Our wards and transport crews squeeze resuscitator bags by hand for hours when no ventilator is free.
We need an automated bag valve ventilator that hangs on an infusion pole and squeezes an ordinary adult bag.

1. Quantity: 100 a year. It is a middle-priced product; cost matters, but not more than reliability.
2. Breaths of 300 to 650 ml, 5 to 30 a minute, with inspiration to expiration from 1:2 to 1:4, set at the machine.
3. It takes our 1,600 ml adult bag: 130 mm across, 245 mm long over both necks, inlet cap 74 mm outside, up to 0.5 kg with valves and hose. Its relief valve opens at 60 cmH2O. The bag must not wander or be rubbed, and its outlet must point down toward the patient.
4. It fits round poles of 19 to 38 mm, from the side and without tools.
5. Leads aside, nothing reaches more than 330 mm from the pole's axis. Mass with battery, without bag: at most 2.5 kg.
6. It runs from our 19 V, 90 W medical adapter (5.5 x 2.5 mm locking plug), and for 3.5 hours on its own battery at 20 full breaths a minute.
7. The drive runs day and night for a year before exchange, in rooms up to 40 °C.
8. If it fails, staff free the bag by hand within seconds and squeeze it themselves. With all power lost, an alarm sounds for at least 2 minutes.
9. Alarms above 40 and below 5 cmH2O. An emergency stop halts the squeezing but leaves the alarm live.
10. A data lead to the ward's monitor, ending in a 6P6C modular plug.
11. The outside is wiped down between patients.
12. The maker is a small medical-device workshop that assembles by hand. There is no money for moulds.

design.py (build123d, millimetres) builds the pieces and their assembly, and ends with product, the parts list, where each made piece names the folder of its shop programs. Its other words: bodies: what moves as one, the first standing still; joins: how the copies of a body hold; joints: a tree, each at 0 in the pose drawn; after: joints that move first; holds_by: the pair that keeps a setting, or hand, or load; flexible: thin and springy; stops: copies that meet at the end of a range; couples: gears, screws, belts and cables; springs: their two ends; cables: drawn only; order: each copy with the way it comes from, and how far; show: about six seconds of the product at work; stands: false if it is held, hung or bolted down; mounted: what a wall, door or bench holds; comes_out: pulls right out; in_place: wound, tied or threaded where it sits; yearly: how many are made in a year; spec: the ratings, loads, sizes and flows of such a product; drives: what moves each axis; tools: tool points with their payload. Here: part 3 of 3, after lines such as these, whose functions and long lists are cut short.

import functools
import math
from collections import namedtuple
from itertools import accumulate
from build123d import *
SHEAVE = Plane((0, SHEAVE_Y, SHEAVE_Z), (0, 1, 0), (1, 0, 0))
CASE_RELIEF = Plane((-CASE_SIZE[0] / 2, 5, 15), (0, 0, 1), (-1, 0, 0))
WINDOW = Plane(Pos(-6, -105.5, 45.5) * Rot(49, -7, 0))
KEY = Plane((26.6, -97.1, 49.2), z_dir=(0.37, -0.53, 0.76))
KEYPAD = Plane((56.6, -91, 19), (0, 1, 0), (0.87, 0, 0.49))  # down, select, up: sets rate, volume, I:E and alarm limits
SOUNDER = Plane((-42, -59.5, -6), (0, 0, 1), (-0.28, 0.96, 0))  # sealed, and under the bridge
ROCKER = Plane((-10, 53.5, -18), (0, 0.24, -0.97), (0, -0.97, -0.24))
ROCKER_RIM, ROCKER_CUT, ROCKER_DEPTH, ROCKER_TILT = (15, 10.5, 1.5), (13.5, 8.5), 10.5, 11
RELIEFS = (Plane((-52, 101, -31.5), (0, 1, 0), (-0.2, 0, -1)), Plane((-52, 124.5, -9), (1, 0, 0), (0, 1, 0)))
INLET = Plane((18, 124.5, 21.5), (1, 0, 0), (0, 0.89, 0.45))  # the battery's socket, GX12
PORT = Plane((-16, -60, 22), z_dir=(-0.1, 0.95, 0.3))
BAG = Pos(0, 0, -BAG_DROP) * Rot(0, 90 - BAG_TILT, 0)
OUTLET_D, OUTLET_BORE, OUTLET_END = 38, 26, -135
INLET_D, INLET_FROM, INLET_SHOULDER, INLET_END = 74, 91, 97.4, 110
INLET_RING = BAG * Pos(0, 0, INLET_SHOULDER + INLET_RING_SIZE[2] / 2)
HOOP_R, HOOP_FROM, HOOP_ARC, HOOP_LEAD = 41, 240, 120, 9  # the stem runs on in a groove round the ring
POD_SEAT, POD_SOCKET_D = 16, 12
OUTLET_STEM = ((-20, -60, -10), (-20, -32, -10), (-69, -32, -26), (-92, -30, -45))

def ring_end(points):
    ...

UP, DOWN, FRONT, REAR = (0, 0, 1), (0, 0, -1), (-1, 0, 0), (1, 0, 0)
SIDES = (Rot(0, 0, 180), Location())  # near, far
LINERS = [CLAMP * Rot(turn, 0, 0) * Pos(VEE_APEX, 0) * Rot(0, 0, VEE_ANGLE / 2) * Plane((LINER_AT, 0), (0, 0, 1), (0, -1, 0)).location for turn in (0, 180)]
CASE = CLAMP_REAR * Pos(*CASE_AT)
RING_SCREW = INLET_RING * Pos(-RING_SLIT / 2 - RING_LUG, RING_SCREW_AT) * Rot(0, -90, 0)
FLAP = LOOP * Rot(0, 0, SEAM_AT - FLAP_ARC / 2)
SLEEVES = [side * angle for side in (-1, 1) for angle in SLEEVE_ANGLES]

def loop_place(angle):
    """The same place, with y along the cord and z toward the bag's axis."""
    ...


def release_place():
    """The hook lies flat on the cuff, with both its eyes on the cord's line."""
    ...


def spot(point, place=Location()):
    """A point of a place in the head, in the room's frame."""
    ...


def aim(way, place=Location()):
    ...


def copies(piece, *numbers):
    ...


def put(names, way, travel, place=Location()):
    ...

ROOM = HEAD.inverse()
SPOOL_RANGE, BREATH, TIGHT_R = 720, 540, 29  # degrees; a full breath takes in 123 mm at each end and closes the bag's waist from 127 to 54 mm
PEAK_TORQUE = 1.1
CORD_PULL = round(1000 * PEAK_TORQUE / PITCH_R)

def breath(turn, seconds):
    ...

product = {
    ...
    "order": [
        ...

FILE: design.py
        {"group": "near front", "steps": [
            {"put": ["Near front shell-1"]},
            put(copies("Shell insert", 1, 2, 3), REAR, 12),
            put("Pressure port-1", UP, 20, PORT.location),
            {"put": ["Port nut-1"], "path": [[14 * c for c in aim(DOWN, PORT.location)], [30, 0, 0]]},
            put("Sounder-1", UP, 25, SOUNDER.location),
            put("@display", UP, 15, WINDOW.location),
        ]},
        {"group": "near rear", "steps": [
            {"put": ["Near rear shell-1"]},
            put(["Stop switch-1", "Stop button-1"], REAR, 30),
            put("Stop nut-1", FRONT, 70),
            put("Keypad-1", UP, 10, KEYPAD.location),
            put("Mute key-1", UP, 10, KEY.location),
        ]},
        {"group": "far rear", "steps": [
            {"put": ["Far rear shell-1"]},
            {"put": ["Battery socket-1"], "path": [[24 * c for c in aim(DOWN, INLET.location)], [-35, 0, 0]]},
            put("Socket nut-1", UP, 15, INLET.location),
        ]},
        {"group": "far front", "steps": [
            {"put": ["Far front shell-1"]},
            put(copies("Shell insert", 4, 5, 6), REAR, 12),
            put(["Power switch-1", "Power rocker-1"], UP, 25, ROCKER.location),
        ]},
        # The halves over the motors go on first, and their leads are plugged on the open boards
        put("@near front", FRONT, 80),
        put("@far rear", REAR, 80),
        # The halves over the boards are plugged before they close; the flat leads slide out through their holes, and the bushings then close round them
        put("@near rear", REAR, 80),
        put("@far front", FRONT, 80),
        put(copies("Shell screw", *range(1, 7)), REAR, 80),
        put([f"{side} {place} plug-1" for side in ("Near", "Far") for place in ("upper", "outer", "lower")], REAR, 80),
        put("Strain relief-1", UP, 15, RELIEFS[0].location),
        put("Ribbon strain relief-1", UP, 15, RELIEFS[1].location),
        put(["Adapter socket-1", "Monitor plug-1"], FRONT, 20),
        {"group": "clamp", "steps": [{"put": ["Pole clamp-1"]}, *[put(f"Vee liner-{n}", UP, 10, ROOM * place) for n, place in enumerate(LINERS, 1)]]},
        put("@clamp", REAR, 70),
        put(copies("Clamp screw", 1, 2), FRONT, 25),
        {"group": "cradle", "steps": [{"put": ["Battery cradle-1"]}, put(copies("Cover insert", 1, 2), UP, 10, ROOM * CASE)]},
        {"group": "cover", "steps": [{"put": ["Battery cover-1"]}, put(copies("Battery pad", 1, 2), DOWN, 10, ROOM * CASE)]},
        put("@cradle", UP, 20, ROOM * CASE),
        put(copies("Cradle screw", 1, 2), UP, 65, ROOM * CASE),
        put("Battery-1", UP, 60, ROOM * CASE),
        put("Battery strain relief-1", UP, 15, ROOM * CASE * CASE_RELIEF.location),
        put("@cover", UP, 20, ROOM * CASE),
        put(copies("Cover screw", 1, 2), UP, 20, ROOM * CASE),
        put("Battery plug-1", UP, 15, INLET.location),
        put("Outlet stem-1", (0, 1, 0), POD_SEAT + 8),
        put("Outlet ring-1", DOWN, 15, ring_end(OUTLET_STEM).location),
        put("Inlet ring-1", FRONT, 15, INLET_RING * Rot(0, 0, HOOP_FROM + HOOP_ARC / 2)),
        {"put": ["Pole-1"], "path": [[12, 0, 0], [4, -24, 0], [45, -30, 0]]},
        put("Thrust pad-1", UP, 30, ROOM),
        put(["Clamp knob-1", "Clamp stud-1"], REAR, 40),
        {"put": ["Bag-1", "Inlet valve-1"], "path": [[26 * c for c in aim(DOWN, BAG)], [120 * c for c in aim(DOWN)]]},
        put("Ring insert-1", DOWN, 10, RING_SCREW),
        put("Thumb screw-1", UP, 25, RING_SCREW),
        {"put": ["Cuff-1"], "in_place": "wound"},
        *[put(f"Cord sleeve-{n}", DOWN, 5, loop_place(angle)) for n, angle in enumerate(SLEEVES, 1)],
        put("Cuff tab-1", REAR, 10, FLAP),
        put("Release hook-1", DOWN, 15, release_place()),
    ],
    "show": [{"move": {"power": 2 * ROCKER_TILT}, "seconds": 0.3}, *[breath(BREATH, 1), breath(0, 2)] * 2],
    "spec": {
        "grams": 2000 + 225 + 260,
        "volts": 19,
        "watts": 15,
        "run_hours": 3.5,  # the pack gives 63 Wh from 4.1 V a cell: 4.2 h when new
        # The patient valve with its 60 cmH2O relief comes with the breathing set, and plugs into the bag's open neck
        "flows": [{"of": "air", "bar": 0.06, "in": spot((0, 0, INLET_END + 10), BAG), "out": spot((0, 0, OUTLET_END + 5), BAG), "bore": 15}],
        "loads": [
            *[{"joint": f"{side} spool", "newton_metres": PEAK_TORQUE} for side in ("near", "far")],
            *[{"on": f"Horn-{n}", "newtons": CORD_PULL, "way": aim((0, -1, 0), side), "at": spot(SHEAVE.origin, side)} for n, side in enumerate(SIDES, 1)],
        ],
    },
}
